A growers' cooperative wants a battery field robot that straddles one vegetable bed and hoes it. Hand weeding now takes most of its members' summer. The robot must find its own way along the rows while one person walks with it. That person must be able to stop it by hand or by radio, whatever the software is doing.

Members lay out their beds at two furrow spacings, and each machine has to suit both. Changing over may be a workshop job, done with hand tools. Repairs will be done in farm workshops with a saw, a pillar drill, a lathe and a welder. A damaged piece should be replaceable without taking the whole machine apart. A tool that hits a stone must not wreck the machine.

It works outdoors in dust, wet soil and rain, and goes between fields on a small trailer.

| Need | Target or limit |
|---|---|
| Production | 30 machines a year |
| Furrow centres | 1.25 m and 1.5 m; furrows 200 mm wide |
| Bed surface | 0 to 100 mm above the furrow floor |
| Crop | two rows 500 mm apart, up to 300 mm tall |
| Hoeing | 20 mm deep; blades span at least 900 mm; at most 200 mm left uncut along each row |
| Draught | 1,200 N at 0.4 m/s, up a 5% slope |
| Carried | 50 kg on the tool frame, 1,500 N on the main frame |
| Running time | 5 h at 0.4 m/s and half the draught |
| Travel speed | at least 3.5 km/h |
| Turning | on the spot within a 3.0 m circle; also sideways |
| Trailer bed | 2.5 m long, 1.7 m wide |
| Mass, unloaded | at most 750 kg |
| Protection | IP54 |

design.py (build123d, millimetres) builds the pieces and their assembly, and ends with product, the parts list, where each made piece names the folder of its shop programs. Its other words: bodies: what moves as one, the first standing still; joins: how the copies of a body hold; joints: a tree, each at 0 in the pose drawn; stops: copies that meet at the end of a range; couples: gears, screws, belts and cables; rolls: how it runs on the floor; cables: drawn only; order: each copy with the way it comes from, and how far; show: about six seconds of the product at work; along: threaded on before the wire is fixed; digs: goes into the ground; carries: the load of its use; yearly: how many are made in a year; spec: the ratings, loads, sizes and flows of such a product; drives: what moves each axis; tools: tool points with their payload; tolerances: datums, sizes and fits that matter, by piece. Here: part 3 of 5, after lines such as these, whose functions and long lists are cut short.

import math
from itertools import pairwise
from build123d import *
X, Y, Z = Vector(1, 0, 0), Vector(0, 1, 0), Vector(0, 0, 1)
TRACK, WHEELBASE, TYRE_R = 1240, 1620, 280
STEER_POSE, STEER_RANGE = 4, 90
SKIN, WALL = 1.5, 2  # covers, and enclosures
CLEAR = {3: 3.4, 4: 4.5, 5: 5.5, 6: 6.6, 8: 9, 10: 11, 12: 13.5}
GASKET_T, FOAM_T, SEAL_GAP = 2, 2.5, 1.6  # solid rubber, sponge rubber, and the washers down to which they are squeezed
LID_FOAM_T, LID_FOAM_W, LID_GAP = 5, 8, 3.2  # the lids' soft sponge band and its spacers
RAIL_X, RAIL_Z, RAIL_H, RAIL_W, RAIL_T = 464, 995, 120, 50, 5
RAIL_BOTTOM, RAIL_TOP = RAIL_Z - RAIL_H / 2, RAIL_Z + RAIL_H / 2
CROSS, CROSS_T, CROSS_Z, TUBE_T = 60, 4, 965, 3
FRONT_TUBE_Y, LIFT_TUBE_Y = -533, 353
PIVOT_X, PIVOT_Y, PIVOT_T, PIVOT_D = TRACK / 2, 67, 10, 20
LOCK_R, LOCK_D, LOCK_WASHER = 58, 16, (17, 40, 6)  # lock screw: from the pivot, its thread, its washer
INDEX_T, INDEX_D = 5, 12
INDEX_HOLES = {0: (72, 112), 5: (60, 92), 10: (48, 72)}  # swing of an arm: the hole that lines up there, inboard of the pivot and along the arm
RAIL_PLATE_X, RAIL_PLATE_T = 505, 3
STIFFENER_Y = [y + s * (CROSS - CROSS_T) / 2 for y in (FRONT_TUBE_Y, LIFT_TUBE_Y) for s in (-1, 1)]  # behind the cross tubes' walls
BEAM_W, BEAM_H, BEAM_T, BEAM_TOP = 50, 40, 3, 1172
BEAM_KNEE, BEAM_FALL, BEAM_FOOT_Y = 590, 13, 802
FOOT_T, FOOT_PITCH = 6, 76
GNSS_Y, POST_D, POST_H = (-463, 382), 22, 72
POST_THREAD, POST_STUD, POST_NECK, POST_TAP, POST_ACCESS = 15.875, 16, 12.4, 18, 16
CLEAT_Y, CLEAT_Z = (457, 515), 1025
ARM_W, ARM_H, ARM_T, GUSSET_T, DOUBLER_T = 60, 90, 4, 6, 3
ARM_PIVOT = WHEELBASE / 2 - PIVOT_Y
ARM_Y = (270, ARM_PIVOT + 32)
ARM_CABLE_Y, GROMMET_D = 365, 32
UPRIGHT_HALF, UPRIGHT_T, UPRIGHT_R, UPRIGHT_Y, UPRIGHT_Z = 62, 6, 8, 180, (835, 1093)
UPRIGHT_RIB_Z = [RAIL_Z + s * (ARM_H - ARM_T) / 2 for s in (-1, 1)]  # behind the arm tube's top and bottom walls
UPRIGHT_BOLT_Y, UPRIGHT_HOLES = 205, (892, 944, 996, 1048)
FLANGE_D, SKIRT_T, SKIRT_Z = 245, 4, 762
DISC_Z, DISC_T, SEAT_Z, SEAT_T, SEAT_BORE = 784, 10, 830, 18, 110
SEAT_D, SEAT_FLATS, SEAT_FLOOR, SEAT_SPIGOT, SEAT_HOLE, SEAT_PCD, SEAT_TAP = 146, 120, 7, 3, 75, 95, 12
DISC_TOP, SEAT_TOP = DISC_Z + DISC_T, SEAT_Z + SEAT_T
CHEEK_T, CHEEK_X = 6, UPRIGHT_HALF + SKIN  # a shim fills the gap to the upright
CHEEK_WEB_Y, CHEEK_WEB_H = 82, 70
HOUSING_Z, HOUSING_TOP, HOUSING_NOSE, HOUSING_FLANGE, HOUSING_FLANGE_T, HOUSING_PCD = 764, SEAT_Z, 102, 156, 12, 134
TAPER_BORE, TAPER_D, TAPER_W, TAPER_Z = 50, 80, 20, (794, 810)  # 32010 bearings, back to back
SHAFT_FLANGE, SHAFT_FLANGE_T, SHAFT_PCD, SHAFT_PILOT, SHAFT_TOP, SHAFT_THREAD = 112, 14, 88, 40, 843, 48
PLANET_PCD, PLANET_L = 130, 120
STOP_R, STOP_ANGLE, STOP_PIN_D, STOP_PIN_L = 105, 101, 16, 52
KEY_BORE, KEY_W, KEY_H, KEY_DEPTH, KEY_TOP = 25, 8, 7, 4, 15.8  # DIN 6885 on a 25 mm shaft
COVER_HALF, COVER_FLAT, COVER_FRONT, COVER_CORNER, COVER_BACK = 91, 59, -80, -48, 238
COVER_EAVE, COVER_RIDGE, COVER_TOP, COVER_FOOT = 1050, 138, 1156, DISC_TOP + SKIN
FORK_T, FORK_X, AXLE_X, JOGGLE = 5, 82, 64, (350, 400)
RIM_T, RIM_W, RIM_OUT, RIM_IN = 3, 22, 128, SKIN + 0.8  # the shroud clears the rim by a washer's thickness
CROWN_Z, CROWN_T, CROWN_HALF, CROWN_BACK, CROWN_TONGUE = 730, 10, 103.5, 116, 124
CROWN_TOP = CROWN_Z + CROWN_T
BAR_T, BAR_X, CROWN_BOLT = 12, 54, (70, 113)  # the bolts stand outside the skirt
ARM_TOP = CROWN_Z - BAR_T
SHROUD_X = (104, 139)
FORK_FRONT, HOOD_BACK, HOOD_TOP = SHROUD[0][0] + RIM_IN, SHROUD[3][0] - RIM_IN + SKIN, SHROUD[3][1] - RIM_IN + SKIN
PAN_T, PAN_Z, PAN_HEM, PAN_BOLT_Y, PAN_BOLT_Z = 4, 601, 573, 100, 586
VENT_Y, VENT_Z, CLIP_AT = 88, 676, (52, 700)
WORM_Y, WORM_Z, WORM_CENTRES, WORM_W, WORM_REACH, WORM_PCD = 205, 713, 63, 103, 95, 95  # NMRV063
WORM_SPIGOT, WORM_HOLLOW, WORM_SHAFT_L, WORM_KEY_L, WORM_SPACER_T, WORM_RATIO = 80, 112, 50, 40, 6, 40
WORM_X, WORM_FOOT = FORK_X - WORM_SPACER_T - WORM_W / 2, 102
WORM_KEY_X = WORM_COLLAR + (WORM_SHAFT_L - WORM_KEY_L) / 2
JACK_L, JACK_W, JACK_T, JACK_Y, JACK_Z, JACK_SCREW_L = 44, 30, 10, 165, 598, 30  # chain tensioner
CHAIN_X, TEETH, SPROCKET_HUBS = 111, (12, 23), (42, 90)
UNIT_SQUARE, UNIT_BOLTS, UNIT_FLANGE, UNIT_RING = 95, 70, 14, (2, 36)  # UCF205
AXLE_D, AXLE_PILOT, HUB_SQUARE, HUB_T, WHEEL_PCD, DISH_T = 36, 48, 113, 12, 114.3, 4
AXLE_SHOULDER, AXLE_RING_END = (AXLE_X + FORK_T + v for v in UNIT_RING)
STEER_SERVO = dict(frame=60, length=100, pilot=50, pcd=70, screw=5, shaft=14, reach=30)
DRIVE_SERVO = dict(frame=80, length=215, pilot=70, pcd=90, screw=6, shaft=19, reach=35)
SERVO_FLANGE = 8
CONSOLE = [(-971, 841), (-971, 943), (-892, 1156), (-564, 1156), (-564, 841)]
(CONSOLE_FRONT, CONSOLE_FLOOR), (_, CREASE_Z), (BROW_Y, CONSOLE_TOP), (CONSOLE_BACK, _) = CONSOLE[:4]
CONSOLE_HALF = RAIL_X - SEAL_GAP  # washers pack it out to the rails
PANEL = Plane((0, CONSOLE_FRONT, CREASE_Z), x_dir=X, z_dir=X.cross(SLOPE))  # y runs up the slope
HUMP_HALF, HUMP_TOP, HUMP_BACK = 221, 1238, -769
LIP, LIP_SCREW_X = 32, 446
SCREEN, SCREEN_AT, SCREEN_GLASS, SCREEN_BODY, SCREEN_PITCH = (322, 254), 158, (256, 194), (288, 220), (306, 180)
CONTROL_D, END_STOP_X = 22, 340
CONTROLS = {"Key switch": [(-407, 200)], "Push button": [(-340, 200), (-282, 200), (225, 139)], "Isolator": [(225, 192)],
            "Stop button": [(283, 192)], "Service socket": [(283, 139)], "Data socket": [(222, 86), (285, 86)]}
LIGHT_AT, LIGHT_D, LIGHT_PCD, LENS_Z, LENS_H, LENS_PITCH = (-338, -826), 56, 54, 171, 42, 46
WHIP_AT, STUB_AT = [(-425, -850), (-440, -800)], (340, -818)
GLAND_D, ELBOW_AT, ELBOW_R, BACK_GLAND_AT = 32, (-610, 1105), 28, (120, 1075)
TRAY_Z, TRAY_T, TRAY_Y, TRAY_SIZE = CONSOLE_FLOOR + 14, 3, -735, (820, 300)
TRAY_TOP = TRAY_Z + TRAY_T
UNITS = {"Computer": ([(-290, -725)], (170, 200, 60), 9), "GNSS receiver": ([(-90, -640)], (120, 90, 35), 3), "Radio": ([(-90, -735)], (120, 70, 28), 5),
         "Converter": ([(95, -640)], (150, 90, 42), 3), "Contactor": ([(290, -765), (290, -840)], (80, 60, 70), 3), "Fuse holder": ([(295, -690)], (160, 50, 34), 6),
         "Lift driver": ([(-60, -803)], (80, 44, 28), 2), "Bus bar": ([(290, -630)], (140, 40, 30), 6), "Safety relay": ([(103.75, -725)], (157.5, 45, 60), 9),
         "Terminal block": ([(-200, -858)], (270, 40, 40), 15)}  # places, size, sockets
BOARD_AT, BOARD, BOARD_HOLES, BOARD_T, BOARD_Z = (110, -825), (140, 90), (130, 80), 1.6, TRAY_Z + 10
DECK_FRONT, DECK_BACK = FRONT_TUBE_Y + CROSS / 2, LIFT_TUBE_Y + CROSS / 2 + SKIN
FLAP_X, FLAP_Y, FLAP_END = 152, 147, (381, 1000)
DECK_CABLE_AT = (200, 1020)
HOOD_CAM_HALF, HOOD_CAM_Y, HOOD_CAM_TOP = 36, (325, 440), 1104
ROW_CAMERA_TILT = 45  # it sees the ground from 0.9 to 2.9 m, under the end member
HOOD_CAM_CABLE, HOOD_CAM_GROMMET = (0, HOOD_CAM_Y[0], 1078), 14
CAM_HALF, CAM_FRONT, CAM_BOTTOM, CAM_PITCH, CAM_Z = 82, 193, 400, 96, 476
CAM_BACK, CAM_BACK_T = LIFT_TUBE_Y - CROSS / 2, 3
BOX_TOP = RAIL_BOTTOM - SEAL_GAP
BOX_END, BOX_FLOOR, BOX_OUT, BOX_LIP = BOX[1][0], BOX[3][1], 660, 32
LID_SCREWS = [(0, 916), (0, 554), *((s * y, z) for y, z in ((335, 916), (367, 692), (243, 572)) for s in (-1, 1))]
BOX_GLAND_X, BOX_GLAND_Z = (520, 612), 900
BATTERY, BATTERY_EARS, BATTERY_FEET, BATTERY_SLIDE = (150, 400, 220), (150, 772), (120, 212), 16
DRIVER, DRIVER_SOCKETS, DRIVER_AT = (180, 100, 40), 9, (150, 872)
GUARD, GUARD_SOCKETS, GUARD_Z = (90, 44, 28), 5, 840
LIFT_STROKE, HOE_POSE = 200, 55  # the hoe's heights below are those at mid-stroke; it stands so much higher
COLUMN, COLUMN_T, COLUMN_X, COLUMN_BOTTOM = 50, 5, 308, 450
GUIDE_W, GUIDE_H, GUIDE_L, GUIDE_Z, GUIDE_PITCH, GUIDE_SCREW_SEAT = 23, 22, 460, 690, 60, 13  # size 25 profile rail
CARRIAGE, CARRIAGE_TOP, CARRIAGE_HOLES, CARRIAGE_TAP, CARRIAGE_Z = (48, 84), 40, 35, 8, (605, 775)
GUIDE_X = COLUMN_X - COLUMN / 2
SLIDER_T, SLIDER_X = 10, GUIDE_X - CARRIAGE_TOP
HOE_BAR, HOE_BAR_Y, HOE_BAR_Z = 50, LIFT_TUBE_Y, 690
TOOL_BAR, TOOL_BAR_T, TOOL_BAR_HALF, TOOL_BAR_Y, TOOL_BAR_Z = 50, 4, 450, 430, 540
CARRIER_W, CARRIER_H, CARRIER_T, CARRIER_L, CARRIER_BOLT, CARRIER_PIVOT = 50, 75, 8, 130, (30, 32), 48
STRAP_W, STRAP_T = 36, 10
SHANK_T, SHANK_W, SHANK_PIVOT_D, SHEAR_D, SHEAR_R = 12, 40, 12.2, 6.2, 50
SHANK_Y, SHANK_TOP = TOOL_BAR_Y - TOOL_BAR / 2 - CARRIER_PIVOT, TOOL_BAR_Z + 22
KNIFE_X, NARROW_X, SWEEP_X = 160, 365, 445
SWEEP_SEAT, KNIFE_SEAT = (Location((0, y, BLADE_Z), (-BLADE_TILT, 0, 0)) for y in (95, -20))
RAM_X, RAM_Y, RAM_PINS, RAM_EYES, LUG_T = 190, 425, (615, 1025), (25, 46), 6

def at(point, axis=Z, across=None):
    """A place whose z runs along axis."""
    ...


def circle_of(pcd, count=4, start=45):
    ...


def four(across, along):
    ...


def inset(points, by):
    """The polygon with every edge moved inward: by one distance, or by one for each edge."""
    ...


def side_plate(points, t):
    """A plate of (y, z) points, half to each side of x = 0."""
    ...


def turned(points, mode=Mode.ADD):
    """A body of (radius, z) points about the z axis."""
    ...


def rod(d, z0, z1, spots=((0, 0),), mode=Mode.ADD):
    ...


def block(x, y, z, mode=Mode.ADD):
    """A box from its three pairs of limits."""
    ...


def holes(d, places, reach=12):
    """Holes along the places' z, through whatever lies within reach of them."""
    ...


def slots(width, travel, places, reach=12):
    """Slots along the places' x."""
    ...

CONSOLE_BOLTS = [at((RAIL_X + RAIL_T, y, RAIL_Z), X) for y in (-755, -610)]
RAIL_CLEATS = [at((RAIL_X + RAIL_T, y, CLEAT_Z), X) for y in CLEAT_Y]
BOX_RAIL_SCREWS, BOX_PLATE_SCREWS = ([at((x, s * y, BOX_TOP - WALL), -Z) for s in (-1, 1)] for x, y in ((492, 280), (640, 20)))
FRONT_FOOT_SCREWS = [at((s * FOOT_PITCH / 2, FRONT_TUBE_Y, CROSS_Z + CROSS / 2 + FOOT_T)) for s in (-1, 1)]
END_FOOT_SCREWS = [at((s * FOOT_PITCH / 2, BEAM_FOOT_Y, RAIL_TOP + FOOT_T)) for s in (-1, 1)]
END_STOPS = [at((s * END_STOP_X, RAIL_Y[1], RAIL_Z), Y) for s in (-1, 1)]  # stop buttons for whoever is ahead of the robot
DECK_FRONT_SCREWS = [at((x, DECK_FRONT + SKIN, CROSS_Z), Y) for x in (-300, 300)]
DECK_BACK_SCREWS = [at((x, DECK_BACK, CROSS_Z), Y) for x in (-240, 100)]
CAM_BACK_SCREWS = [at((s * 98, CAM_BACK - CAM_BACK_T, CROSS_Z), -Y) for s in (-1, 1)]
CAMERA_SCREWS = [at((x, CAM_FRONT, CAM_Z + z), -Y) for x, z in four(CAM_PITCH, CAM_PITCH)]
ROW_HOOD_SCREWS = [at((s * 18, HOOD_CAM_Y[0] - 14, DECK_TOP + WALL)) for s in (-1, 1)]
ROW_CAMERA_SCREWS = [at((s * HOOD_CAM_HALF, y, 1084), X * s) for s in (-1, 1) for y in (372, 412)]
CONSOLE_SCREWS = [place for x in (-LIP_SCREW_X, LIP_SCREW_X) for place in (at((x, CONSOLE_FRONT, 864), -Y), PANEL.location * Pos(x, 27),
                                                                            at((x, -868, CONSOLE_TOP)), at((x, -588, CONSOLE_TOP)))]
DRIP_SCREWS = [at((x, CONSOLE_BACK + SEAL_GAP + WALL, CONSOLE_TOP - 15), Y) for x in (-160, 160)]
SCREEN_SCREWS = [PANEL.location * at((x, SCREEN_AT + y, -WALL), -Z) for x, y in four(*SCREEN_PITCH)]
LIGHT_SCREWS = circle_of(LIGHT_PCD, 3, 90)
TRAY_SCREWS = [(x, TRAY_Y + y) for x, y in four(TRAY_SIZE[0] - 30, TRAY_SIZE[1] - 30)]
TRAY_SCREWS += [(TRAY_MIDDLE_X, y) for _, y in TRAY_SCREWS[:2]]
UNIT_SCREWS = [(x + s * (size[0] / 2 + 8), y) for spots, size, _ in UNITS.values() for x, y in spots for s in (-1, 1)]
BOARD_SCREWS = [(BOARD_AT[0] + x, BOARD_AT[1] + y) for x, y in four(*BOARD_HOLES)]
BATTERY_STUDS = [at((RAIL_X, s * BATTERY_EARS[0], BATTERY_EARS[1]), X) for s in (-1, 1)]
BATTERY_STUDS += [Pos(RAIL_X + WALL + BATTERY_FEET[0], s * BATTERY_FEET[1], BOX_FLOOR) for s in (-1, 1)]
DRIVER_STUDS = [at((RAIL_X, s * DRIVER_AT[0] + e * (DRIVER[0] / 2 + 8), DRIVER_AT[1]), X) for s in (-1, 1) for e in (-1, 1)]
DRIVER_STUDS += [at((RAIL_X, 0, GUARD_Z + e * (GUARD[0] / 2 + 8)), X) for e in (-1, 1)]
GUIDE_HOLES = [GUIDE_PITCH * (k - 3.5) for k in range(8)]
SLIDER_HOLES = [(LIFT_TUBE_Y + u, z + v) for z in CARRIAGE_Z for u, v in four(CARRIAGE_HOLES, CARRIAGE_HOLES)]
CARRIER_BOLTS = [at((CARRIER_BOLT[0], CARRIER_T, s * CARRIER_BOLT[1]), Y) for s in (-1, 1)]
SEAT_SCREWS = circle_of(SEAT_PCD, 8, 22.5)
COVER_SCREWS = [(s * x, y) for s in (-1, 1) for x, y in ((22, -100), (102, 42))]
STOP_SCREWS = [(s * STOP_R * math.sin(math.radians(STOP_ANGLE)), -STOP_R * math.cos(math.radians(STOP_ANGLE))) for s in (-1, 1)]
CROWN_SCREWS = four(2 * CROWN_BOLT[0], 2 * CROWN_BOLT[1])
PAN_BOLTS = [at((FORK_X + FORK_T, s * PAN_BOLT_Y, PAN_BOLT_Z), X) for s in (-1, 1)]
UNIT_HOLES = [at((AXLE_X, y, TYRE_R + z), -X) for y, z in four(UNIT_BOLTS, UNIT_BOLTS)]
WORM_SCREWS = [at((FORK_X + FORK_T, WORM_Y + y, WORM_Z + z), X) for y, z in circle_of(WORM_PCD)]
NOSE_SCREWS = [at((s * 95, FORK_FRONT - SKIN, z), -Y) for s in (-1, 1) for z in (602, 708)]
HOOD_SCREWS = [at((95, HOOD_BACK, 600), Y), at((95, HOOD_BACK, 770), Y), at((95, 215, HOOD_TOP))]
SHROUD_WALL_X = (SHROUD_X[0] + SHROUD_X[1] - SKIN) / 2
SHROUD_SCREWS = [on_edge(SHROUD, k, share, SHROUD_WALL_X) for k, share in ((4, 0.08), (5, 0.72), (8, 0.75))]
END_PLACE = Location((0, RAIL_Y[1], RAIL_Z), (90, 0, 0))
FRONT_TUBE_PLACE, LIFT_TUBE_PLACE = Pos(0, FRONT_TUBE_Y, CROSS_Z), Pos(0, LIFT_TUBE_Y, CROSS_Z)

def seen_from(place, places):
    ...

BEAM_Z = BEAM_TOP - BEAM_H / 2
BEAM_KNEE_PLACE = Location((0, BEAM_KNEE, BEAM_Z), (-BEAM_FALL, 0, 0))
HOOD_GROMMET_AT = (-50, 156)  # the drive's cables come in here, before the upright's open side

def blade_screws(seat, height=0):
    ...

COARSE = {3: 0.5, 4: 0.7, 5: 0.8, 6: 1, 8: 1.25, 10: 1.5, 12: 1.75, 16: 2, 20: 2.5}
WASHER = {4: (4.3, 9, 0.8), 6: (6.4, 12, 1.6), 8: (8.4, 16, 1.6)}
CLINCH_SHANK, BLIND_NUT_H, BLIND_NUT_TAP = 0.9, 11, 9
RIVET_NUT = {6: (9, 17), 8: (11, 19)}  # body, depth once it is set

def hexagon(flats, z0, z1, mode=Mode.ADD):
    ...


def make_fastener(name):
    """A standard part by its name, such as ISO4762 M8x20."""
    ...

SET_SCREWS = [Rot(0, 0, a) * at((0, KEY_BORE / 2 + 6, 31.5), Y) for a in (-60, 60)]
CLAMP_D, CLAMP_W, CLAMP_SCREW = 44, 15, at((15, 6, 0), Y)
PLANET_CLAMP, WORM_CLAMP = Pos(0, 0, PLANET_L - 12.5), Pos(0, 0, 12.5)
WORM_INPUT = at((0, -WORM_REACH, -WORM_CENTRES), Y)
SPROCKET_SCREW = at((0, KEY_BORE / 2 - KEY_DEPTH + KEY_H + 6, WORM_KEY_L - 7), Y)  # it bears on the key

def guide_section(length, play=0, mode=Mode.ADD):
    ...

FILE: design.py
def make_guide_carriage():
    w, length = CARRIAGE
    with BuildPart() as p:
        block((-w / 2, w / 2), (-length / 2, length / 2), (5.5, CARRIAGE_TOP))
        guide_section(length, 0.04, Mode.SUBTRACT)
        rod(6, CARRIAGE_TOP - CARRIAGE_TAP, CARRIAGE_TOP, four(CARRIAGE_HOLES, CARRIAGE_HOLES), Mode.SUBTRACT)
    return p.part


# ---------------------------------------------------------------- bought: electrics
SOCKET_H = 10


def sockets(size, count):
    return [((k - (count - 1) / 2) * size[0] / count, 0) for k in range(count)]


def make_unit(size, count):
    """A boxed unit on a base plate with two ears, with a row of keyed sockets on top."""
    x, y, h = size[0] / 2, size[1] / 2, size[2]
    with BuildPart() as p:
        with BuildSketch():
            RectangleRounded(size[0] + 30, size[1], 4)
        extrude(amount=3)
        block((-x, x), (-y, y), (3, h))
        fillet(p.edges().filter_by(Axis.Y).group_by(Axis.Z)[-1], 3)
        if fins := [(0, s * fin, h) for fin in range(20, int(y) - 8, 12) for s in (-1, 1)]:
            with Locations(*fins):
                Box(2 * x, 6, 12, mode=Mode.SUBTRACT)
        rod(16, h, h + SOCKET_H, sockets(size, count))
        holes(CLEAR[4], [Pos(s * (x + 8), 0) for s in (-1, 1)])
    return p.part


BATTERY_POSTS = [(110, -60), (110, 0), (110, 60)]  # plus, data, minus


def make_battery():
    """Origin at the foot of its back. Two ears hold it to the wall, and two slotted feet to the floor."""
    depth, length, h = BATTERY
    ear = BATTERY_EARS[1] - BOX_FLOOR - WALL
    with BuildPart() as p:
        block((0, depth), (-length / 2, length / 2), (0, h))
        chamfer(p.edges().filter_by(Axis.Y).group_by(Axis.Z)[0], 4)
        for s in (-1, 1):
            block((0, 3), (s * BATTERY_EARS[0] - 20, s * BATTERY_EARS[0] + 20), (h, ear + 12))
            block((BATTERY_FEET[0] - 30, BATTERY_FEET[0] + 14), (s * length / 2, s * (BATTERY_FEET[1] + 11)), (0, 3))
        slots(CLEAR[6], BATTERY_SLIDE, [Pos(BATTERY_FEET[0] - BATTERY_SLIDE / 2, s * BATTERY_FEET[1]) for s in (-1, 1)], 4)
        rod(20, h, h + SOCKET_H, BATTERY_POSTS)
        holes(CLEAR[6], [at((0, s * BATTERY_EARS[0], ear), X) for s in (-1, 1)], 4)
    return p.part


def make_screen():
    with BuildPart() as p:
        with BuildSketch():
            RectangleRounded(*SCREEN, 4)
        extrude(amount=9)
        chamfer(p.edges().group_by(Axis.Z)[-1], 1)
        with BuildSketch():
            RectangleRounded(*SCREEN_BODY, 3)
        extrude(amount=-38)
        rod(16, -38 - SOCKET_H, -38, [(0, -60)])
        with BuildSketch(Plane.XY.offset(9)):
            Rectangle(SCREEN_GLASS[0] + 2.4, SCREEN_GLASS[1] + 2.4)
        extrude(amount=-2, mode=Mode.SUBTRACT)
        rod(4, 0, 7.5, four(*SCREEN_PITCH), Mode.SUBTRACT)
    return p.part


def make_screen_glass():
    with BuildPart() as p:
        block((-SCREEN_GLASS[0] / 2, SCREEN_GLASS[0] / 2), (-SCREEN_GLASS[1] / 2, SCREEN_GLASS[1] / 2), (7, 8.5))
    return p.part


CONTROL_DEPTH, ISOLATOR_D, ISOLATOR_DEPTH, ISOLATOR_NECK = 36, 44, 52, 8
CONTROL_HEADS = {"Key switch": [(16, 0), (16, 10, 2), (11, 10), (11, 16, 2), (0, 16)], "Push button": [(13.5, 0), (12, 3), (9, 3), (9, 2), (0, 2)],
                 "Stop button": [(15, 0), (15, 22), (19, 24), (19, 34, 3), (6, 37), (0, 37)],
                 "Service socket": [(15, 0), (15, 18, 3), (7, 18), (7, 22), (0, 22)], "Data socket": [(14, 0), (14, 20, 3), (0, 20)]}


def make_control(name):
    """A 22 mm panel part; the panel's face is z = 0."""
    with BuildPart() as p:
        turned([(0, -CONTROL_DEPTH), (9, -CONTROL_DEPTH), (9, -16), (CONTROL_D / 2, -16), (CONTROL_D / 2, 0), *CONTROL_HEADS[name]])
        if name == "Key switch":
            block((-9, 9), (-1.5, 1.5), (16, 34))
        if name == "Data socket":
            with BuildSketch():
                RectangleRounded(32, 36, 4)
            extrude(amount=3)
        if "socket" in name:
            with Locations((20, 0, 12) if name == "Data socket" else (0, -20, 12)):
                Torus(8, 1.2)
    return p.part


def make_isolator():
    """It enters the panel from behind."""
    with BuildPart() as p:
        turned([(0, -ISOLATOR_DEPTH), (ISOLATOR_D / 2, -ISOLATOR_DEPTH, 3), (ISOLATOR_D / 2, -WALL), (CONTROL_D / 2, -WALL), (CONTROL_D / 2, ISOLATOR_NECK), (0, ISOLATOR_NECK)])
    return p.part


def make_isolator_knob():
    with BuildPart() as p:
        turned([(0, 0), (21, 0), (21, 8, 2), (16, 8), (15, 24, 3), (9, 24), (9, 34, 2), (0, 34)])
        rod(CONTROL_D, 0, ISOLATOR_NECK + 2, mode=Mode.SUBTRACT)
    return p.part


LENS_BORE = LIGHT_D - 8


def make_light_body():
    r, top = LIGHT_D / 2, LENS_Z + 3 * LENS_PITCH + 6
    with BuildPart() as p:
        turned([(0, 0), (35, 0), (35, 5), (20, 5), (18, 22, 6), (13, 26), (13, 44), (10, 44), (10, 115), (r, 115, 2), (r, top, 3), (0, top)])
        with Locations(at((0, 0, 60), X)):
            Cylinder(22, 30)
            Cylinder(9, 38)
        for k in range(3):
            turned([(x, LENS_Z + k * LENS_PITCH + z) for x, z in ((LENS_BORE / 2, 0), (r + 1, 0), (r + 1, LENS_H), (LENS_BORE / 2, LENS_H))], Mode.SUBTRACT)
        holes(CLEAR[5], [Pos(*q) for q in LIGHT_SCREWS], 6)
    return p.part


def make_lens():
    with BuildPart() as p:
        rod(LIGHT_D, 0, LENS_H)
        rod(LENS_BORE, 0, LENS_H, mode=Mode.SUBTRACT)
    return p.part


def make_whip():
    with BuildPart() as p:
        turned([(0, 0), (15, 0), (15, 5), (6, 14, 5), (4, 42), (1.2, 46), (1.2, 92), (3, 94), (3, 116), (1.2, 118), (1.2, 190), (2.2, 191), (2.2, 198), (0, 198)])
    return p.part


def make_stub_antenna():
    with BuildPart() as p:
        turned([(0, -12), (4, -12), (4, 0), (6, 0), (6, 26), (5, 30), (4, 112, 3), (0, 112)])
    return p.part


GNSS_PLUG = (-22, -34)


def make_gnss_antenna():
    with BuildPart() as p:
        with BuildSketch(Plane.XZ):
            with BuildLine():
                Polyline((4, 68), (0, 68), (0, 0), (24, 0), (30, 4), (50, 24), (80, 31), (84, 34), (84, 35), (82.5, 35), (82.5, 36.5), (84, 36.5), (84, 38))
                Spline((84, 38), (66, 50), (36, 63), (4, 68), tangents=((-1, 1), (-1, 0)))
            make_face()
        revolve(axis=Axis.Z)
        rod(13, -8, 22, [GNSS_PLUG])
        rod(POST_THREAD, 0, 19, mode=Mode.SUBTRACT)
    return p.part


def make_weed_camera():
    """Origin in the middle of the face that bolts to the housing; the lens looks down."""
    with BuildPart() as p:
        block((-58, 58), (0, 88), (-58, 58))
        fillet(p.edges().filter_by(Axis.Y), 6)
        rod(50, -72, -58, [(0, 44.5)])
        rod(38, -72, -69, [(0, 44.5)], Mode.SUBTRACT)
        rod(16, 58, 58 + SOCKET_H, [(0, 44.5)])
        holes(4, [at((x, 0, z), Y) for x, z in four(CAM_PITCH, CAM_PITCH)], 9)
    return p.part


ROW_CAMERA_PLACE = Pos(0, 392, 1076)


def make_row_camera():
    """Its nose is angled, so the lens looks down at the rows ahead."""
    h, lens = HOOD_CAM_HALF - WALL, Location((0, 31, -11), (-ROW_CAMERA_TILT, 0, 0))
    nose = [(*tuple((lens * Pos(0, 0, s * 24)).position)[1:], 4) for s in (-1, 1)]
    with BuildPart() as p:
        side_plate([(-40, nose[0][1], 4), *nose, (nose[1][0], 20, 4), (-40, 20, 4)], 2 * h)
        with Locations(lens * at((0, 8, 0), Y)):
            Cylinder(16, 16)
        holes(4, seen_from(ROW_CAMERA_PLACE, ROW_CAMERA_SCREWS), 10)
    return p.part


def make_console_seal():
    """Sponge strip stuck round the inside of the console's cover."""
    with BuildPart() as p:
        side_plate(inset(CONSOLE, [WALL] * 3 + [0, 0])[:4] + inset(CONSOLE, [WALL + FOAM_T] * 3 + [0, 0])[3::-1], 2 * CONSOLE_HALF)
        block((LIP - CONSOLE_HALF, CONSOLE_HALF - LIP), (CONSOLE_FRONT, CONSOLE_BACK - 12), (CONSOLE_FLOOR + 12, CONSOLE_TOP), Mode.SUBTRACT)
        holes(WASHER[6][1], CONSOLE_SCREWS, 8)
    return p.part


GLAND_BORE, GLAND_L = 24, 22  # a rubber insert in the bore seals and grips each cable


def gland_neck():
    rod(GLAND_D, -12, 0)
    hexagon(38, 0, 6)


def make_gland():
    with BuildPart() as p:
        gland_neck()
        turned([(0, 6), (18, 6), (18, GLAND_L, 4), (0, GLAND_L)])
        holes(GLAND_BORE, [Pos(0, 0)], 30)
    return p.part


def make_charge_socket():
    with BuildPart() as p:
        gland_neck()
        turned([(0, 6), (18, 6), (18, 26, 3), (0, 26)])
    return p.part

def make_elbow():
    """The conduit leaves along +y."""
    with BuildPart() as p:
        gland_neck()
        rod(GLAND_BORE, -12, 6, mode=Mode.SUBTRACT)
        with BuildSketch(Plane.XY.offset(6)):
            Circle(16)
            Circle(GLAND_BORE / 2, mode=Mode.SUBTRACT)
        revolve(axis=Axis((0, ELBOW_R, 6), -X), revolution_arc=90)
    return p.part


def make_grommet(hole, wall):
    r = hole / 2
    with BuildPart() as p:
        turned([(r - 3, 2), (r + 3, 2, 1), (r + 3, 0), (r, 0), (r, -wall), (r + 1.2, -wall), (r - 1, -wall - 3), (r - 3, -wall - 3)])
    return p.part


CLEAT_EYE = 20


def make_cleat():
    """A cable eye along y, on a threaded foot."""
    with BuildPart() as p:
        block((-14, 14), (-6, 6), (0, 34))
        fillet(p.edges().filter_by(Axis.Y).group_by(Axis.Z)[-1], 10)
        holes(21, [at((0, 0, CLEAT_EYE + 1), Y)])
        rod(6, 0, 9, mode=Mode.SUBTRACT)
    return p.part


# ---------------------------------------------------------------- where every copy stands
CORNERS = {1: (-1, -1), 2: (1, -1), 3: (-1, 1), 4: (1, 1)}  # signs of x and y
COPIES = {}  # piece: [(name, body, place, part of the robot)]


def put(piece, body, *places, part=None):
    for place in places:
        found = COPIES.setdefault(piece, [])
        found.append((f"{piece}-{len(found) + 1}", body, place, part))


def names(*pieces, part=None):
    return [c[0] for piece in pieces for c in COPIES.get(piece, []) if part in (None, c[3])]


def one(*pieces, part=None):
    return names(*pieces, part=part)[0]


def place_of(name):
    piece, number = name.rsplit("-", 1)
    return COPIES[piece][int(number) - 1][2]


def placed(piece, shape):
    return [c[2] * shape for c in COPIES[piece]]


def flipped(place):
    """The mirror place across x = 0, for a piece that is even about its own x = 0."""
    plane = Plane(place)
    o, x, z = plane.origin, plane.x_dir, plane.z_dir
    return at((-o.X, o.Y, o.Z), (-z.X, z.Y, z.Z), (x.X, -x.Y, -x.Z))


def behind(places, grip):
    """The places of nuts on the far side of a grip."""
    return [q * Location((0, 0, -grip), (180, 0, 0)) for q in places]


def lifted(places, by):
    return [q * Pos(0, 0, by) for q in places]


def steer_angle(k):
    return -CORNERS[k][1] * STEER_POSE


def corner(k, place, steered=False):
    """From corner coordinates to the robot's; corners 1 and 4 are the other hand."""
    sx, sy = CORNERS[k]
    base = Location((sx * TRACK / 2, sy * WHEELBASE / 2, 0), (0, 0, 180 * (sy > 0) + steer_angle(k) * steered))
    return base * (flipped(place) if sx == sy else place)


def corner_point(k, point, steered=False):
    return corner(k, Pos(*point), steered).position


def corner_way(k, way, steered=False):
    return corner_point(k, way, steered) - corner_point(k, (0, 0, 0), steered)


def put_corner(k):
    hand = "B" if CORNERS[k][0] == CORNERS[k][1] else "A"

    def on(body, piece, *places):
        put(piece, f"{body} {k}", *[corner(k, q, body not in ("arm", "steering rotor")) for q in places], part=k)

    here, both = Location(), lambda x, y=0, z=0: [Pos(-x, y, z), Pos(x, y, z)]
    on("arm", "Arm tube", Pos(0, ARM_PIVOT, RAIL_Z))
    on("arm", "Pivot sleeve", Pos(0, ARM_PIVOT, RAIL_BOTTOM + PIVOT_T))
    on("arm", "Lock boss", Pos(0, ARM_PIVOT - LOCK_R, RAIL_BOTTOM + PIVOT_T))
    lock = at((0, ARM_PIVOT - LOCK_R, RAIL_BOTTOM), -Z)
    on("arm", "Lock washer", lock)
    on("arm", "Lock screw", *lifted([lock], LOCK_WASHER[2]))
    on("arm", "Index plate", at((0, ARM_PIVOT, RAIL_BOTTOM + PIVOT_T + INDEX_T / 2), X, Z))
    put("Index screw", f"index {k}", corner(k, Pos(-INDEX_HOLES[0][0], ARM_PIVOT - INDEX_HOLES[0][1], RAIL_BOTTOM + PIVOT_T + INDEX_T)), part=k)
    on("arm", "Upright", here)
    on("arm", "Upright rib", *[Pos(0, ARM_Y[0] - UPRIGHT_T, z) for z in UPRIGHT_RIB_Z])
    on("arm", "Arm gusset", Pos(0, ARM_Y[0], RAIL_Z - ARM_H / 2))
    on("arm", "Arm doubler", *both((ARM_W + DOUBLER_T) / 2, ARM_Y[0] + 62, RAIL_Z))
    on("arm", "Arm grommet", *[at((0, ARM_CABLE_Y, RAIL_Z + s * ARM_H / 2), Z * s) for s in (-1, 1)])
    pivot = corner(k, Pos(0, ARM_PIVOT, RAIL_TOP))
    put("Pivot bolt", "frame", pivot, part=k)
    put("Pivot shim", "frame", *behind([pivot], PIVOT_T), part=k)
    put("Pivot nut", "frame", *behind([pivot], RAIL_H), part=k)

    on("arm", "Steering disc", Pos(0, 0, DISC_Z))
    on("arm", "Steering skirt", Pos(0, 0, SKIRT_Z))
    on("arm", "Steering cheek", *both(CHEEK_X + CHEEK_T / 2))
    on("arm", "Cheek web", Pos(0, CHEEK_WEB_Y, DISC_TOP))
    on("arm", "Cheek shim", *both(CHEEK_X - SKIN / 2))
    on("arm", "Reducer seat", Pos(0, 0, SEAT_Z))
    on("arm", "Seat screw", *[Pos(*q, SEAT_Z + SEAT_FLOOR) for q in SEAT_SCREWS])
    bolts = [at((s * (CHEEK_X + CHEEK_T), UPRIGHT_BOLT_Y, z), X * s) for s in (-1, 1) for z in UPRIGHT_HOLES[::3]]
    on("arm", "Upright bolt", *bolts)
    on("arm", "Upright nut", *behind(bolts, CHEEK_T + SKIN + UPRIGHT_T))
    on("arm", "Stop screw", *[at((*q, DISC_Z), -Z) for q in STOP_SCREWS])
    on("arm", "Bearing housing", Pos(0, 0, HOUSING_Z))
    on("arm", "Housing screw", *[at((*q, DISC_Z - HOUSING_FLANGE_T), -Z) for q in circle_of(HOUSING_PCD)])
    tapers = [at((0, 0, TAPER_Z[0]), -Z), at((0, 0, TAPER_Z[1]))]
    on("arm", "Steering bearing outer ring", *tapers)
    on("fork", "Steering bearing inner ring", *tapers)
    on("arm", "Shaft seal", Pos(0, 0, HOUSING_Z))
    on("fork", "Steering shaft", Pos(0, 0, CROWN_TOP))
    on("fork", "Locknut", Pos(0, 0, TAPER_Z[1] + TAPER_W))
    reducer, motor = Pos(0, 0, SEAT_TOP), at((0, 0, SEAT_TOP + PLANET_L), -Z, -X)
    on("arm", "Steering reducer", reducer)
    on("fork", "Steering reducer output", reducer)
    on("steering rotor", "Steering reducer input", reducer)
    put("Clamp screw", f"steering rotor {k}", corner(k, reducer) * PLANET_CLAMP * CLAMP_SCREW, part=k)
    on("arm", "Reducer screw", *[reducer * Pos(*q, 14) for q in circle_of(PLANET_PCD)])
    on("arm", "Steering motor", motor)
    on("steering rotor", "Steering motor rotor", motor)
    on("arm", "Steering motor screw", *[motor * at((*q, -SERVO_FLANGE), -Z) for q in circle_of(STEER_SERVO["pcd"])])
    on("arm", "Cover front", here)
    on("arm", "Cover side", *both(COVER_HALF - SKIN / 2))
    on("arm", "Cover foot", Pos(0, 0, DISC_TOP))
    on("arm", "Cover screw", *[Pos(*q, COVER_FOOT) for q in COVER_SCREWS])

    on("fork", "Fork crown", Pos(0, 0, CROWN_Z))
    on("fork", "Stop pin", Pos(0, -STOP_R, CROWN_Z))
    on("fork", "Shaft screw", *[at((*q, CROWN_Z), -Z) for q in circle_of(SHAFT_PCD, 6, 0)])
    on("fork", "Crown bolt", *[Pos(*q, CROWN_TOP) for q in CROWN_SCREWS])
    bar = at((0, 0, ARM_TOP + BAR_T / 2), X, Z)
    on("fork", "Outer bar", bar)
    on("fork", "Arm rib", at((0, 0, 0), Z, Y))
    for piece in ("Outer arm", "Front rim", "Back rim", "Hood"):
        on("fork", f"{piece} {hand}", here)
    inboard = corner(k, here, True) * Rot(0, 0, 180 * (hand == "A"))
    clip = [at((FORK_X + FORK_T, *CLIP_AT), X)]
    for piece, places in (("Inner arm", [here]), ("Top bar", [bar]), ("Inner rim A", [here]), ("Inner rim B", [here]), ("Cleat screw", clip), ("Cable cleat", [at((FORK_X, *CLIP_AT), -X, Z)])):
        put(piece, f"fork {k}", *[inboard * q for q in places], part=k)
    on("fork", "Mud pan", here)
    pan_bolts = [*map(flipped, PAN_BOLTS), *PAN_BOLTS]
    on("fork", "Pan bolt", *pan_bolts)
    on("fork", "Pan nut", *behind(pan_bolts, FORK_T + PAN_T))
    jack = (FORK_X - JACK_L / 2, JACK_Y)
    on("fork", "Jack lug", Pos(*jack, JACK_Z + JACK_T / 2))
    on("fork", "Jack nut", at((*jack, JACK_Z), -Z))
    on("fork", "Jack screw", at((*jack, WORM_Z - WORM_FOOT - JACK_SCREW_L), -Z))
    units = [at((s * (AXLE_X + FORK_T), 0, TYRE_R), X * s, Y * s) for s in (-1, 1)]
    unit_bolts = [*map(flipped, UNIT_HOLES), *UNIT_HOLES]
    on("fork", "Wheel bearing housing", *units)
    on("wheel", "Wheel bearing inner ring", *units)
    on("wheel", "Set screw", *[unit * q for unit in units for q in SET_SCREWS])
    on("fork", "Bearing bolt", *unit_bolts)
    on("fork", "Bearing nut", *behind(unit_bolts, FORK_T + UNIT_FLANGE))
    worm, shaft, axle = Pos(WORM_X, WORM_Y, WORM_Z), at((0, WORM_Y, WORM_Z), X, Y), at((0, 0, TYRE_R), X, Y)
    on("fork", "Drive reducer", worm)
    on("fork", "Reducer spacer", shaft * Pos(0, 0, FORK_X - WORM_SPACER_T))
    on("drive rotor", "Drive reducer worm", worm * WORM_INPUT)
    put("Clamp screw", f"drive rotor {k}", corner(k, worm * WORM_INPUT, True) * WORM_CLAMP * CLAMP_SCREW, part=k)
    on("drive shaft", "Drive reducer output", shaft)
    on("fork", "Drive reducer washer", *WORM_SCREWS)
    on("fork", "Drive reducer bolt", *lifted(WORM_SCREWS, WASHER[8][2]))
    on("fork", "Drive motor", worm * WORM_INPUT)
    on("drive rotor", "Drive motor rotor", worm * WORM_INPUT)
    on("fork", "Drive motor screw", *[worm * WORM_INPUT * at((*q, -SERVO_FLANGE), -Z) for q in circle_of(DRIVE_SERVO["pcd"])])
    on("drive shaft", "Drive sprocket", shaft * Pos(0, 0, WORM_KEY_X))
    on("drive shaft", "Sprocket screw", shaft * Pos(0, 0, WORM_KEY_X) * SPROCKET_SCREW)
    on("wheel", "Wheel sprocket", axle * Pos(0, 0, AXLE_RING_END))
    on("wheel", "Taper bush", axle * Pos(0, 0, AXLE_RING_END))
    on("fork", "Chain", Pos(CHAIN_X, 0, TYRE_R))
    on("wheel", "Axle", axle)
    on("wheel", "Axle key", axle * Pos(0, KEY_BORE / 2 - KEY_DEPTH, AXLE_RING_END))
    on("wheel", "Wheel flange", axle * Pos(0, 0, DISH_T))
    on("wheel", "Wheel rim", axle)
    on("wheel", "Wheel bolt", *[axle * at((*q, 0), -Z) for q in circle_of(WHEEL_PCD)])
    put("Tyre", f"wheel {k}", Location(corner_point(k, (0, 0, 0)), (0, 0, steer_angle(k))) * axle, part=k)  # all four treads pull toward +y
    on("fork", "Shroud face", Pos(SHROUD_X[1] - SKIN / 2, 0, 0))
    on("fork", "Shroud front wall", Pos(SHROUD_WALL_X, 0, 0))
    on("fork", "Shroud back wall", Pos(SHROUD_WALL_X, 0, 0))
    on("fork", "Shroud screw", *SHROUD_SCREWS)
    on("fork", "Nose", here)
    on("fork", "Nose screw", *NOSE_SCREWS)
    on("fork", "Hood screw", *HOOD_SCREWS)
    on("fork", "Hood grommet", Pos(*HOOD_GROMMET_AT, HOOD_TOP))
    on("fork", "Rim nut", *behind(NOSE_SCREWS + HOOD_SCREWS, SKIN + RIM_T))
    on("fork", "Shroud packer", *lifted(SHROUD_SCREWS, -RIM_IN))
    on("fork", "Shroud nut", *behind(SHROUD_SCREWS, RIM_IN + RIM_T))


def side_turn(s):
    return Rot(0, 0, 90 - 90 * s)


def driver_place(s, end):
    return at((s * (RAIL_X + WALL), end * DRIVER_AT[0], DRIVER_AT[1]), X * s, Y * end)


def guard_place(s):
    return at((s * (RAIL_X + WALL), 0, GUARD_Z), X * s, Z)


def guide_place(s, z):
    """On the inner face of a lift column, with y upward."""
    return at((s * GUIDE_X, LIFT_TUBE_Y, z), X * -s, Y * -s)


def put_glands(piece, *places, part):
    for name, found in (("Gland seal", places), (piece, lifted(places, SEAL_GAP)), ("Gland nut", behind(places, WALL))):
        put(name, "frame", *found, part=part)


def put_side(s):
    def on(piece, *places):
        put(piece, "frame", *places, part=("side", s))

    same = lambda *places: [q if s > 0 else flipped(q) for q in places]
    box = lambda *places: [side_turn(s) * q for q in places]
    on("Right rail" if s > 0 else "Left rail", Rot(0, 90 - 90 * s, 0) * Pos(RAIL_X, 0, s * RAIL_Z))
    on("Upper pivot plate", Location((0, 0, RAIL_TOP - PIVOT_T / 2), (0, 90 - 90 * s, 0)))
    on("Lower pivot plate", Location((0, 0, RAIL_BOTTOM + PIVOT_T / 2), (0, 90 - 90 * s, 0)))
    on("Pivot web", *box(Pos(0, 0, RAIL_Z)))
    on("Rail stiffener", *[Pos(0, y, RAIL_Z) * side_turn(s) for y in STIFFENER_Y])
    on("Rail plate", Pos(s * (RAIL_PLATE_X + RAIL_PLATE_T / 2), 0, RAIL_Z))
    on("Lift column", Pos(s * COLUMN_X, LIFT_TUBE_Y, COLUMN_BOTTOM) * side_turn(s))
    on("Guide rail", guide_place(s, GUIDE_Z))
    on("Guide screw", *[guide_place(s, GUIDE_Z) * Pos(0, y, GUIDE_SCREW_SEAT) for y in GUIDE_HOLES])
    on("Console bolt", *same(*CONSOLE_BOLTS))
    on("Console packer", *same(*behind(CONSOLE_BOLTS, RAIL_T)))
    on("Console nut", *same(*behind(CONSOLE_BOLTS, RAIL_T + SEAL_GAP + WALL)))
    on("Cleat screw", *same(*RAIL_CLEATS))
    on("Cable cleat", *[at((s * RAIL_X, y, CLEAT_Z), X * -s, Z) for y in CLEAT_Y])
    on("Side box", *box(Location()))
    on("Box top", *box(Location()))
    on("Top gasket", *box(Pos(0, 0, BOX_TOP)))
    on("Box spacer", *behind(box(*BOX_RAIL_SCREWS, *BOX_PLATE_SCREWS), WALL))
    on("Bolt seal", *behind(box(*BOX_RAIL_SCREWS), WALL))
    on("Large rivet nut", *lifted(box(*BOX_RAIL_SCREWS), -WALL - SEAL_GAP))
    on("Box rail bolt", *box(*BOX_RAIL_SCREWS))
    on("Box plate bolt", *box(*BOX_PLATE_SCREWS))
    on("Box gasket", *box(Pos(BOX_OUT + LID_GAP - LID_FOAM_T / 2, 0, 0)))
    on("Box lid", *box(Pos(BOX_OUT + LID_GAP + WALL / 2, 0, 0)))
    lid = box(*[at((BOX_OUT + LID_GAP + WALL, *q), X) for q in LID_SCREWS])
    on("Lid screw", *lid)
    on("Lid spacer", *behind(lid, WALL))
    on("Blind nut", *behind(lid, LID_GAP + 2 * WALL))
    on("Battery", *box(Pos(RAIL_X + WALL, 0, BOX_FLOOR + WALL)))
    on("Battery stud", *box(*BATTERY_STUDS))
    on("Battery nut", *lifted(box(*BATTERY_STUDS), WALL + 3))
    on("Servo driver", driver_place(s, -1), driver_place(s, 1))
    on("Charge guard", guard_place(s))
    on("Driver stud", *box(*DRIVER_STUDS))
    on("Driver nut", *lifted(box(*DRIVER_STUDS), WALL + 3))
    ports = [at((s * x, end * BOX_END, BOX_GLAND_Z), Y * end) for x in BOX_GLAND_X[::-1] for end in (-1, 1)]
    put_glands("Gland", *ports[:3], part=("side", s))
    put_glands("Charge socket", ports[3], part=("side", s))
    put_glands("Elbow", at((s * CONSOLE_HALF, *ELBOW_AT), X * s, Z * -s), part="tray")


def put_middle():
    def on(piece, *places, part="middle"):
        put(piece, "frame", *places, part=part)

    here = Location()
    on("End member", END_PLACE)
    on("Front tube", FRONT_TUBE_PLACE)
    on("Lift tube", LIFT_TUBE_PLACE)
    on("Upper lug", *[Pos(RAM_X + s * (RAM_EYES[1] + LUG_T) / 2, RAM_Y, RAM_PINS[1]) for s in (-1, 1)])
    on("Actuator", Pos(RAM_X, RAM_Y, RAM_PINS[1]))
    for body, piece, z, eye in zip(("hoe", "frame"), ("Lower", "Upper"), (RAM_PINS[0] + HOE_POSE, RAM_PINS[1]), RAM_EYES):
        bolt = [at((RAM_X - eye / 2 - LUG_T, RAM_Y, z), -X)]
        put(f"{piece} actuator bolt", body, *bolt)
        put("Actuator nut", body, *behind(bolt, eye + 2 * LUG_T))
    on("Antenna beam", Pos(0, BEAM_KNEE, BEAM_Z))
    on("Beam tail", BEAM_KNEE_PLACE)
    on("Front foot", Pos(0, FRONT_TUBE_Y, CROSS_Z + CROSS / 2))
    on("Front leg", Pos(0, FRONT_TUBE_Y, CROSS_Z + CROSS / 2 + FOOT_T))
    on("End foot", Pos(0, BEAM_FOOT_Y, RAIL_TOP))
    on("End leg", Pos(0, BEAM_FOOT_Y, RAIL_TOP + FOOT_T))
    on("Front foot bolt", *FRONT_FOOT_SCREWS)
    on("Large rivet nut", *lifted(FRONT_FOOT_SCREWS, -FOOT_T))
    on("End foot washer", *END_FOOT_SCREWS)
    on("End foot bolt", *lifted(END_FOOT_SCREWS, WASHER[8][2]))
    on("End foot nut", *behind(END_FOOT_SCREWS, FOOT_T + RAIL_T))
    on("End stop button", *END_STOPS)
    on("Panel nut", *behind(END_STOPS, RAIL_T), part="end")
    on("Antenna post", *[Pos(0, y, BEAM_TOP) for y in GNSS_Y])
    on("Post screw", *[at((0, y, BEAM_TOP - BEAM_T), -Z) for y in GNSS_Y])
    on("GNSS antenna", *[Pos(0, y, BEAM_TOP + POST_H) for y in GNSS_Y])
    on("Deck", here)
    on("Deck front", Pos(0, DECK_FRONT, 0))
    on("Deck cheek", Pos(FLAP_X - SKIN / 2, 0, 0))
    on("Deck grommet", at((DECK_CABLE_AT[0], DECK_FRONT, DECK_CABLE_AT[1]), -Y))
    on("Deck screw", *DECK_FRONT_SCREWS, *DECK_BACK_SCREWS)
    on("Rivet nut", *lifted(DECK_FRONT_SCREWS + DECK_BACK_SCREWS, -SKIN), *lifted(CAM_BACK_SCREWS, -CAM_BACK_T))
    on("Deck nut", *behind(ROW_HOOD_SCREWS, WALL + SKIN))
    on("Row camera hood", here)
    on("Camera grommet", at(HOOD_CAM_CABLE, -Y))
    on("Row hood screw", *ROW_HOOD_SCREWS)
    on("Row camera", ROW_CAMERA_PLACE)
    on("Row camera screw", *ROW_CAMERA_SCREWS)
    on("Camera housing", here)
    on("Camera back", Pos(0, CAM_BACK, 0))
    on("Housing back screw", *CAM_BACK_SCREWS)
    on("Weed camera", Pos(0, CAM_FRONT + SKIN, CAM_Z))
    on("Camera screw", *CAMERA_SCREWS)

    on("Console tray", here)
    on("Console back", Pos(0, CONSOLE_BACK, 0))
    on("Blind nut", *behind(CONSOLE_SCREWS, 2 * WALL + SEAL_GAP), part="tray")
    on("Blind nut", *behind(DRIP_SCREWS, 2 * WALL + SEAL_GAP), part="back")
    put_glands("Gland", at((BACK_GLAND_AT[0], CONSOLE_BACK, BACK_GLAND_AT[1]), Y), part="tray")
    on("Plate standoff", *[Pos(*q, CONSOLE_FLOOR) for q in TRAY_SCREWS])
    on("Electronics plate", Pos(0, TRAY_Y, TRAY_Z))
    on("Plate screw", *[Pos(*q, TRAY_TOP) for q in TRAY_SCREWS])
    for piece, (spots, _, _) in UNITS.items():
        on(piece, *[Pos(*spot, TRAY_TOP) for spot in spots])
    on("Unit screw", *[Pos(*q, TRAY_TOP + 3) for q in UNIT_SCREWS])
    on("Unit nut", *[at((*q, TRAY_Z), -Z) for q in UNIT_SCREWS])
    on("Board standoff", *[Pos(*q, TRAY_Z) for q in BOARD_SCREWS])
    on("Stop board", Pos(*BOARD_AT, BOARD_Z))
    on("Board screw", *[Pos(*q, BOARD_Z + BOARD_T) for q in BOARD_SCREWS])
    on("Console front", here)
    on("Console top", Pos(0, 0, CONSOLE_TOP))
    on("Hump cheek", *[Pos(s * (HUMP_HALF - WALL / 2), 0, 0) for s in (-1, 1)])
    on("Console seal", here)
    on("Seal spacer", *behind(CONSOLE_SCREWS + DRIP_SCREWS, WALL), part="cover")
    on("Console screw", *CONSOLE_SCREWS, *DRIP_SCREWS)
    on("Screen", PANEL.location * Pos(0, SCREEN_AT))
    on("Screen glass", PANEL.location * Pos(0, SCREEN_AT))
    on("Screen screw", *SCREEN_SCREWS)
    for piece, spots in CONTROLS.items():
        places = [PANEL.location * Pos(*q) for q in spots]
        on(piece, *places)
        if piece == "Isolator":
            on("Isolator knob", *places)
        else:
            on("Panel nut", *behind(places, WALL))
    light = Pos(*LIGHT_AT, CONSOLE_TOP)
    on("Stack light", light)
    for k, colour in enumerate(("Green", "Amber", "Red")):
        on(f"{colour} lens", light * Pos(0, 0, LENS_Z + k * LENS_PITCH))
    on("Light screw", *[light * Pos(*q, 5) for q in LIGHT_SCREWS])
    on("Blind nut", *behind([light * Pos(*q) for q in LIGHT_SCREWS], WALL), part="cover")
    on("Whip antenna", *[Pos(*q, CONSOLE_TOP) for q in WHIP_AT])
    on("Stub antenna", Pos(*STUB_AT, CONSOLE_TOP))
    on("Stub nut", *behind([Pos(*STUB_AT, CONSOLE_TOP)], WALL))


def put_hoe():
    def on(piece, *places, part=None):
        put(piece, "hoe", *[Pos(0, 0, HOE_POSE) * q for q in places], part=part)

    back = TOOL_BAR_Y - TOOL_BAR / 2
    on("Hoe bar", Pos(0, HOE_BAR_Y, HOE_BAR_Z))
    on("Tool bar", Pos(0, TOOL_BAR_Y, TOOL_BAR_Z))
    on("Centre post", Pos(0, back, TOOL_BAR_Z))
    on("Actuator rod", Pos(RAM_X, RAM_Y, RAM_PINS[1]))
    for s in (-1, 1):
        on("Lower lug", Pos(RAM_X + s * (RAM_EYES[0] + LUG_T) / 2, RAM_Y, RAM_PINS[0]))
        on("Slider", Pos(s * (SLIDER_X - SLIDER_T / 2), 0, 0))
        on("Guide carriage", *[guide_place(s, z) for z in CARRIAGE_Z], part=("side", s))
        on("Carriage screw", *[at((s * (SLIDER_X - SLIDER_T), *q), X * -s) for q in SLIDER_HOLES])
        for x, stem, tool, seat in ((KNIFE_X, "Knife shank", "Knife A" if s > 0 else "Knife B", KNIFE_SEAT), (NARROW_X, "Knife shank", "Narrow sweep", KNIFE_SEAT), (SWEEP_X, "Shank", "Sweep", SWEEP_SEAT)):
            tine, root = ("tine", s * x), Pos(s * x, SHANK_Y, 0)
            carrier = at((s * (x - SHANK_T / 2), back, TOOL_BAR_Z), Z * s, X * -s)
            bolts = [carrier * q for q in CARRIER_BOLTS]
            on("Shank carrier", carrier, part=tine)
            on("Carrier strap", carrier * at((CARRIER_BOLT[0], -TOOL_BAR, 0), -Y), part=tine)
            on("Carrier bolt", *bolts, part=tine)
            on("Carrier nut", *behind(bolts, CARRIER_T + TOOL_BAR + STRAP_T), part=tine)
            on(stem, root, part=tine)
            for kind, z in (("Shank", TOOL_BAR_Z), ("Shear", TOOL_BAR_Z - SHEAR_R)):
                bolt = [at((s * (x + SHANK_T / 2), SHANK_Y, z), X * s)]
                on(f"{kind} bolt", *bolt, part=tine)
                on(f"{kind} nut", *behind(bolt, SHANK_T + CARRIER_T), part=tine)
            on(tool, root * seat, part=tine)
            on("Sweep screw", *blade_screws(root * seat), part=tine)


for number in CORNERS:
    put_corner(number)
for sign in (-1, 1):
    put_side(sign)
put_middle()
put_hoe()


# ---------------------------------------------------------------- what the pieces are
WHITE, ORANGE, ZINC, BLACK = "#eef0f2 paint", "#e8501e paint", "zinc steel", "black paint"
S235, S355, DC01 = "mild steel S235", "structural steel S355", "steel DC01"
MADE = [  # material, finish, pieces
    (S235, WHITE, ["Right rail", "Left rail", "Rail stiffener", "Rail plate", "End member", "Front tube", "Lift tube", "Pivot web", "Lift column", "Upper lug", "Antenna beam", "Beam tail", "Front leg", "End leg",
                   "Front foot", "End foot", "Arm gusset", "Arm doubler", "Upright", "Upright rib", "Steering disc", "Steering skirt", "Cheek web", "Fork crown", "Top bar", "Outer bar", "Arm rib", "Inner rim A",
                   "Inner rim B", "Front rim A", "Front rim B", "Back rim A", "Back rim B", "Mud pan", "Slider", "Hoe bar", "Tool bar", "Shank carrier", "Carrier strap", "Centre post", "Lower lug"]),
    (S355, WHITE, ["Upper pivot plate", "Lower pivot plate", "Arm tube", "Pivot sleeve", "Lock boss", "Index plate", "Steering cheek", "Inner arm", "Outer arm A", "Outer arm B", "Stop pin", "Jack lug"]),
    (DC01, WHITE, ["Cover front", "Cover side", "Cover foot", "Shroud face", "Shroud front wall", "Shroud back wall", "Nose", "Hood A", "Hood B"]),
    (DC01, ORANGE, ["Console tray", "Console back", "Console front", "Console top", "Hump cheek", "Deck", "Deck front", "Deck cheek", "Row camera hood", "Camera housing", "Camera back", "Side box", "Box top", "Box lid"]),
    ("steel C45", ZINC, ["Bearing housing", "Steering shaft", "Reducer seat"]), (S355, BLACK, ["Axle", "Wheel flange", "Shank", "Knife shank"]), (S235, ZINC, ["Reducer spacer"]), (DC01, ZINC, ["Cheek shim"]),
    ("wear steel 450 HB", "grey paint", ["Sweep", "Narrow sweep", "Knife A", "Knife B"]),
    ("aluminium 6061-T6", WHITE, ["Antenna post"]), ("aluminium 5052-H32", "aluminium", ["Electronics plate"]),
    ("foam", "black rubber", ["Box gasket", "Top gasket"]), ("FR4", "green plastic", ["Stop board"])]

FASTENERS = {  # every screw without a locknut goes in with a locking patch on its thread
    "Pivot bolt": "ISO4017 M20x150", "Pivot nut": "ISO10511 M20", "Lock screw": f"ISO4017 M{LOCK_D}x35", "Index screw": f"ISO4017 M{INDEX_D}x16", "Upright nut": "ISO10511 M12",
    "Stop screw": "ISO4762 M8x8", "Housing screw": "ISO4762 M10x25", "Seat screw": "ISO4762 M6x16", "Reducer screw": "ISO4762 M8x25", "Steering motor screw": "ISO4762 M5x16", "Clamp screw": "ISO4762 M5x16",
    "Cover screw": "ISO7380 M4x8", "Shaft screw": "ISO4762 M10x25", "Crown bolt": "ISO4762 M10x20", "Pan bolt": "ISO4017 M8x20", "Pan nut": "ISO10511 M8",
    "Bearing bolt": "ISO4017 M10x35", "Bearing nut": "ISO10511 M10", "Set screw": "ISO4026 M6x6", "Jack screw": f"ISO4026 M8x{JACK_SCREW_L}", "Jack nut": "ISO4035 M8",
    "Drive reducer bolt": "ISO4017 M8x25", "Drive reducer washer": "ISO7089 M8", "Drive motor screw": "ISO4762 M6x20", "Sprocket screw": "ISO4026 M6x6", "Wheel bolt": "ISO4017 M12x16",
    "Shroud screw": "ISO7380 M4x8", "Shroud packer": "ISO7089 M4", "Shroud nut": "CLINCH M4",
    "Nose screw": "ISO7380 M5x8", "Hood screw": "ISO7380 M5x8", "Rim nut": "CLINCH M5", "Cleat screw": "ISO4017 M6x12",
    "Console bolt": "ISO4017 M8x20", "Console packer": "ISO7089 M8", "Console nut": "ISO10511 M8", "Console screw": "ISO7380 M5x12", "Seal spacer": "ISO7089 M6",
    "Box rail bolt": "ISO4017 M8x20", "Box plate bolt": "ISO4017 M8x12", "Box spacer": "ISO7089 M8", "Lid screw": "ISO7380 M5x12",
    "Battery stud": "STUD M6x15", "Battery nut": "ISO10511 M6", "Driver stud": "STUD M4x12", "Driver nut": "ISO10511 M4",
    "Upper actuator bolt": "ISO4017 M10x70", "Lower actuator bolt": "ISO4017 M10x50", "Actuator nut": "ISO10511 M10", "Front foot bolt": "ISO4017 M8x20", "End foot bolt": "ISO4017 M8x25",
    "End foot washer": "ISO7089 M8", "End foot nut": "ISO10511 M8", "Post screw": "ISO4762 M8x16", "Deck screw": "ISO7380 M6x16", "Deck nut": "CLINCH M5", "Row hood screw": "ISO7380 M5x8",
    "Row camera screw": "ISO7380 M4x8", "Housing back screw": "ISO7380 M6x16", "Camera screw": "ISO7380 M4x8", "Plate standoff": "STANDOFF M5x14", "Plate screw": "ISO7380 M5x10",
    "Unit screw": "ISO4762 M4x10", "Unit nut": "CLINCH M4", "Board standoff": "STANDOFF M3x10", "Board screw": "ISO7380 M3x6", "Screen screw": "ISO7380 M4x8", "Light screw": "ISO7380 M5x12",
    "Stub nut": "ISO4035 M8", "Guide screw": "ISO4762 M6x20", "Carriage screw": "ISO4762 M6x16", "Carrier bolt": "ISO4017 M12x90", "Carrier nut": "ISO10511 M12",
    "Shank bolt": "ISO4017 M12x35", "Shank nut": "ISO10511 M12", "Shear bolt": "ISO4017 M6x30", "Shear nut": "ISO10511 M6", "Sweep screw": "ISO10642 M6x16"}
FASTENER_FINISH = {"Crown bolt": ZINC, **dict.fromkeys(("Pivot bolt", "Pan bolt", "Bearing bolt", "Bearing nut", "Wheel bolt", "Console screw", "Cleat screw"), "blackened steel")}


def fasteners(piece):
    return placed(piece, make_fastener(FASTENERS[piece]))


def thread(d, places, depth, pitch=None, male=False):
    """Threads that run from the places down their z."""
    return [{"male": male, "d": d, "pitch": pitch or COARSE[d], "from": tuple(q.position), "to": tuple((q * Pos(0, 0, -depth)).position)} for q in places]


def clamp_thread(place):
    return thread(5, lifted([place * CLAMP_SCREW], -6.75), 13)


def bought(name, finish, material, grams, *threads):
    return {"bought": name, "finish": finish, "material": material, "grams": grams, **({"threads": sum(threads, [])} if threads else {})}


TOP, UNDER = [Location()], [at((0, 0, 0), -Z)]
PLANETARY = "planetary reducer, 120 frame, two stages, 100:1, 240 N m peak"
STEER_MOTOR = "servo motor 48 V 400 W, 60 frame, 1.27 N m, 3000 rpm, multi-turn absolute encoder"
WORM = f"worm gearbox NMRV063 {WORM_RATIO}:1, with servo flange and single output shaft"
WHEEL_SPROCKET = f"sprocket 10B-1, {TEETH[1]} teeth, hardened, with taper clamping bush 1610, bore 25, 480 N m"
GUIDE = "linear guide HGR25 x 460 with two sealed HGH25CA ball carriages and scrapers"
DRIVE_MOTOR = "servo motor 48 V 1000 W, 80 frame, 3.2 N m, 3000 rpm, encoder, 24 V power-off brake"
TAPER, FLANGE_UNIT, WHEEL = "taper roller bearing 32010, 50 x 80 x 20", "flange bearing unit UCF205, sealed", "wheel with traction tyre 5.00-12"
RAM, LIGHT, MONITOR = "linear actuator 24 V 60 W, 2000 N, 200 stroke, self-locking, with limit switches", "LED stack light 24 V 3 W, three colours", "touch screen 12.1 inch 24 V 12 W"
PANEL_THREAD, GLAND_THREAD = thread(CONTROL_D, TOP, 16, 1, True), thread(GLAND_D, TOP, 12, 1.5, True)
BOUGHT = {
    "Steering reducer": bought(PLANETARY, "dark grey paint", "steel", 4400, thread(5, [Pos(*q, PLANET_L) for q in circle_of(STEER_SERVO["pcd"])], 14)),
    "Steering reducer output": bought(PLANETARY, "steel", "steel", 2200), "Steering reducer input": bought(PLANETARY, "steel", "steel", 200, clamp_thread(PLANET_CLAMP)),
    "Steering motor": bought(STEER_MOTOR, BLACK, "aluminium", 1000), "Steering motor rotor": bought(STEER_MOTOR, "steel", "steel", 350),
    "Drive reducer": bought(WORM, BLACK, "aluminium", 3700, thread(8, [at((s * WORM_W / 2, *q), X * s) for s in (-1, 1) for q in circle_of(WORM_PCD)], 16),
                            thread(6, [WORM_INPUT * at((*q, 0), -Z) for q in circle_of(DRIVE_SERVO["pcd"])], 14)),
    "Drive reducer worm": bought(WORM, "steel", "steel", 650, clamp_thread(WORM_CLAMP)), "Drive reducer output": bought(WORM, "steel", "steel", 2400),
    "Drive motor": bought(DRIVE_MOTOR, BLACK, "aluminium", 2900), "Drive motor rotor": bought(DRIVE_MOTOR, "steel", "steel", 1100),
    "Steering bearing outer ring": bought(TAPER, "steel", "steel", 130), "Steering bearing inner ring": bought(TAPER, "steel", "steel", 240),
    "Wheel bearing housing": bought(FLANGE_UNIT, BLACK, "cast iron", 680), "Wheel bearing inner ring": bought(FLANGE_UNIT, "blackened steel", "steel", 120, thread(6, lifted(SET_SCREWS, -1.6), 4.4)),
    "Shaft seal": bought("radial shaft seal 60 x 85 x 8", "black rubber", "rubber NBR", 35),
    "Locknut": bought("slotted locknut M48 x 1.5, self-locking", "blackened steel", "steel", 190, thread(SHAFT_THREAD, UNDER, 12, 1.5)),
    "Lock washer": bought("thick washer DIN 7349 M16, 17 x 40 x 6", ZINC, "steel", 48), "Pivot shim": bought("shim ring DIN 988 20 x 28 x 0.5, chosen to fill the gap", "steel", "steel", 1),
    "Blind nut": bought("closed self-clinching nut M5", ZINC, "steel", 4, thread(5, lifted(UNDER, CLINCH_SHANK), BLIND_NUT_TAP + CLINCH_SHANK)),
    **{piece: bought(f"closed rivet nut M{d}, flush head", ZINC, "steel", d, thread(d, lifted(TOP, -CROSS_T), RIVET_NUT[d][1] - CROSS_T)) for piece, d in (("Rivet nut", 6), ("Large rivet nut", 8))},
    "Axle key": bought("parallel key DIN 6885 B 8 x 7", "steel", "steel", 9),
    "Drive sprocket": bought(f"sprocket 10B-1, {TEETH[0]} teeth, hardened, bore 25 with keyway", "blackened steel", "steel", 370, thread(6, lifted([SPROCKET_SCREW], -0.6), 5)),
    "Wheel sprocket": bought(WHEEL_SPROCKET, "blackened steel", "steel", 1050), "Taper bush": bought(WHEEL_SPROCKET, "blackened steel", "cast iron", 340),
    "Chain": bought("sealed O-ring roller chain 10B-1, 78 links", "blackened steel", "steel", 1180),
    "Guide rail": bought(GUIDE, "steel", "steel", 1480),
    "Guide carriage": bought(GUIDE, "steel", "steel", 510, thread(6, [Pos(*q, CARRIAGE_TOP) for q in four(CARRIAGE_HOLES, CARRIAGE_HOLES)], CARRIAGE_TAP)),
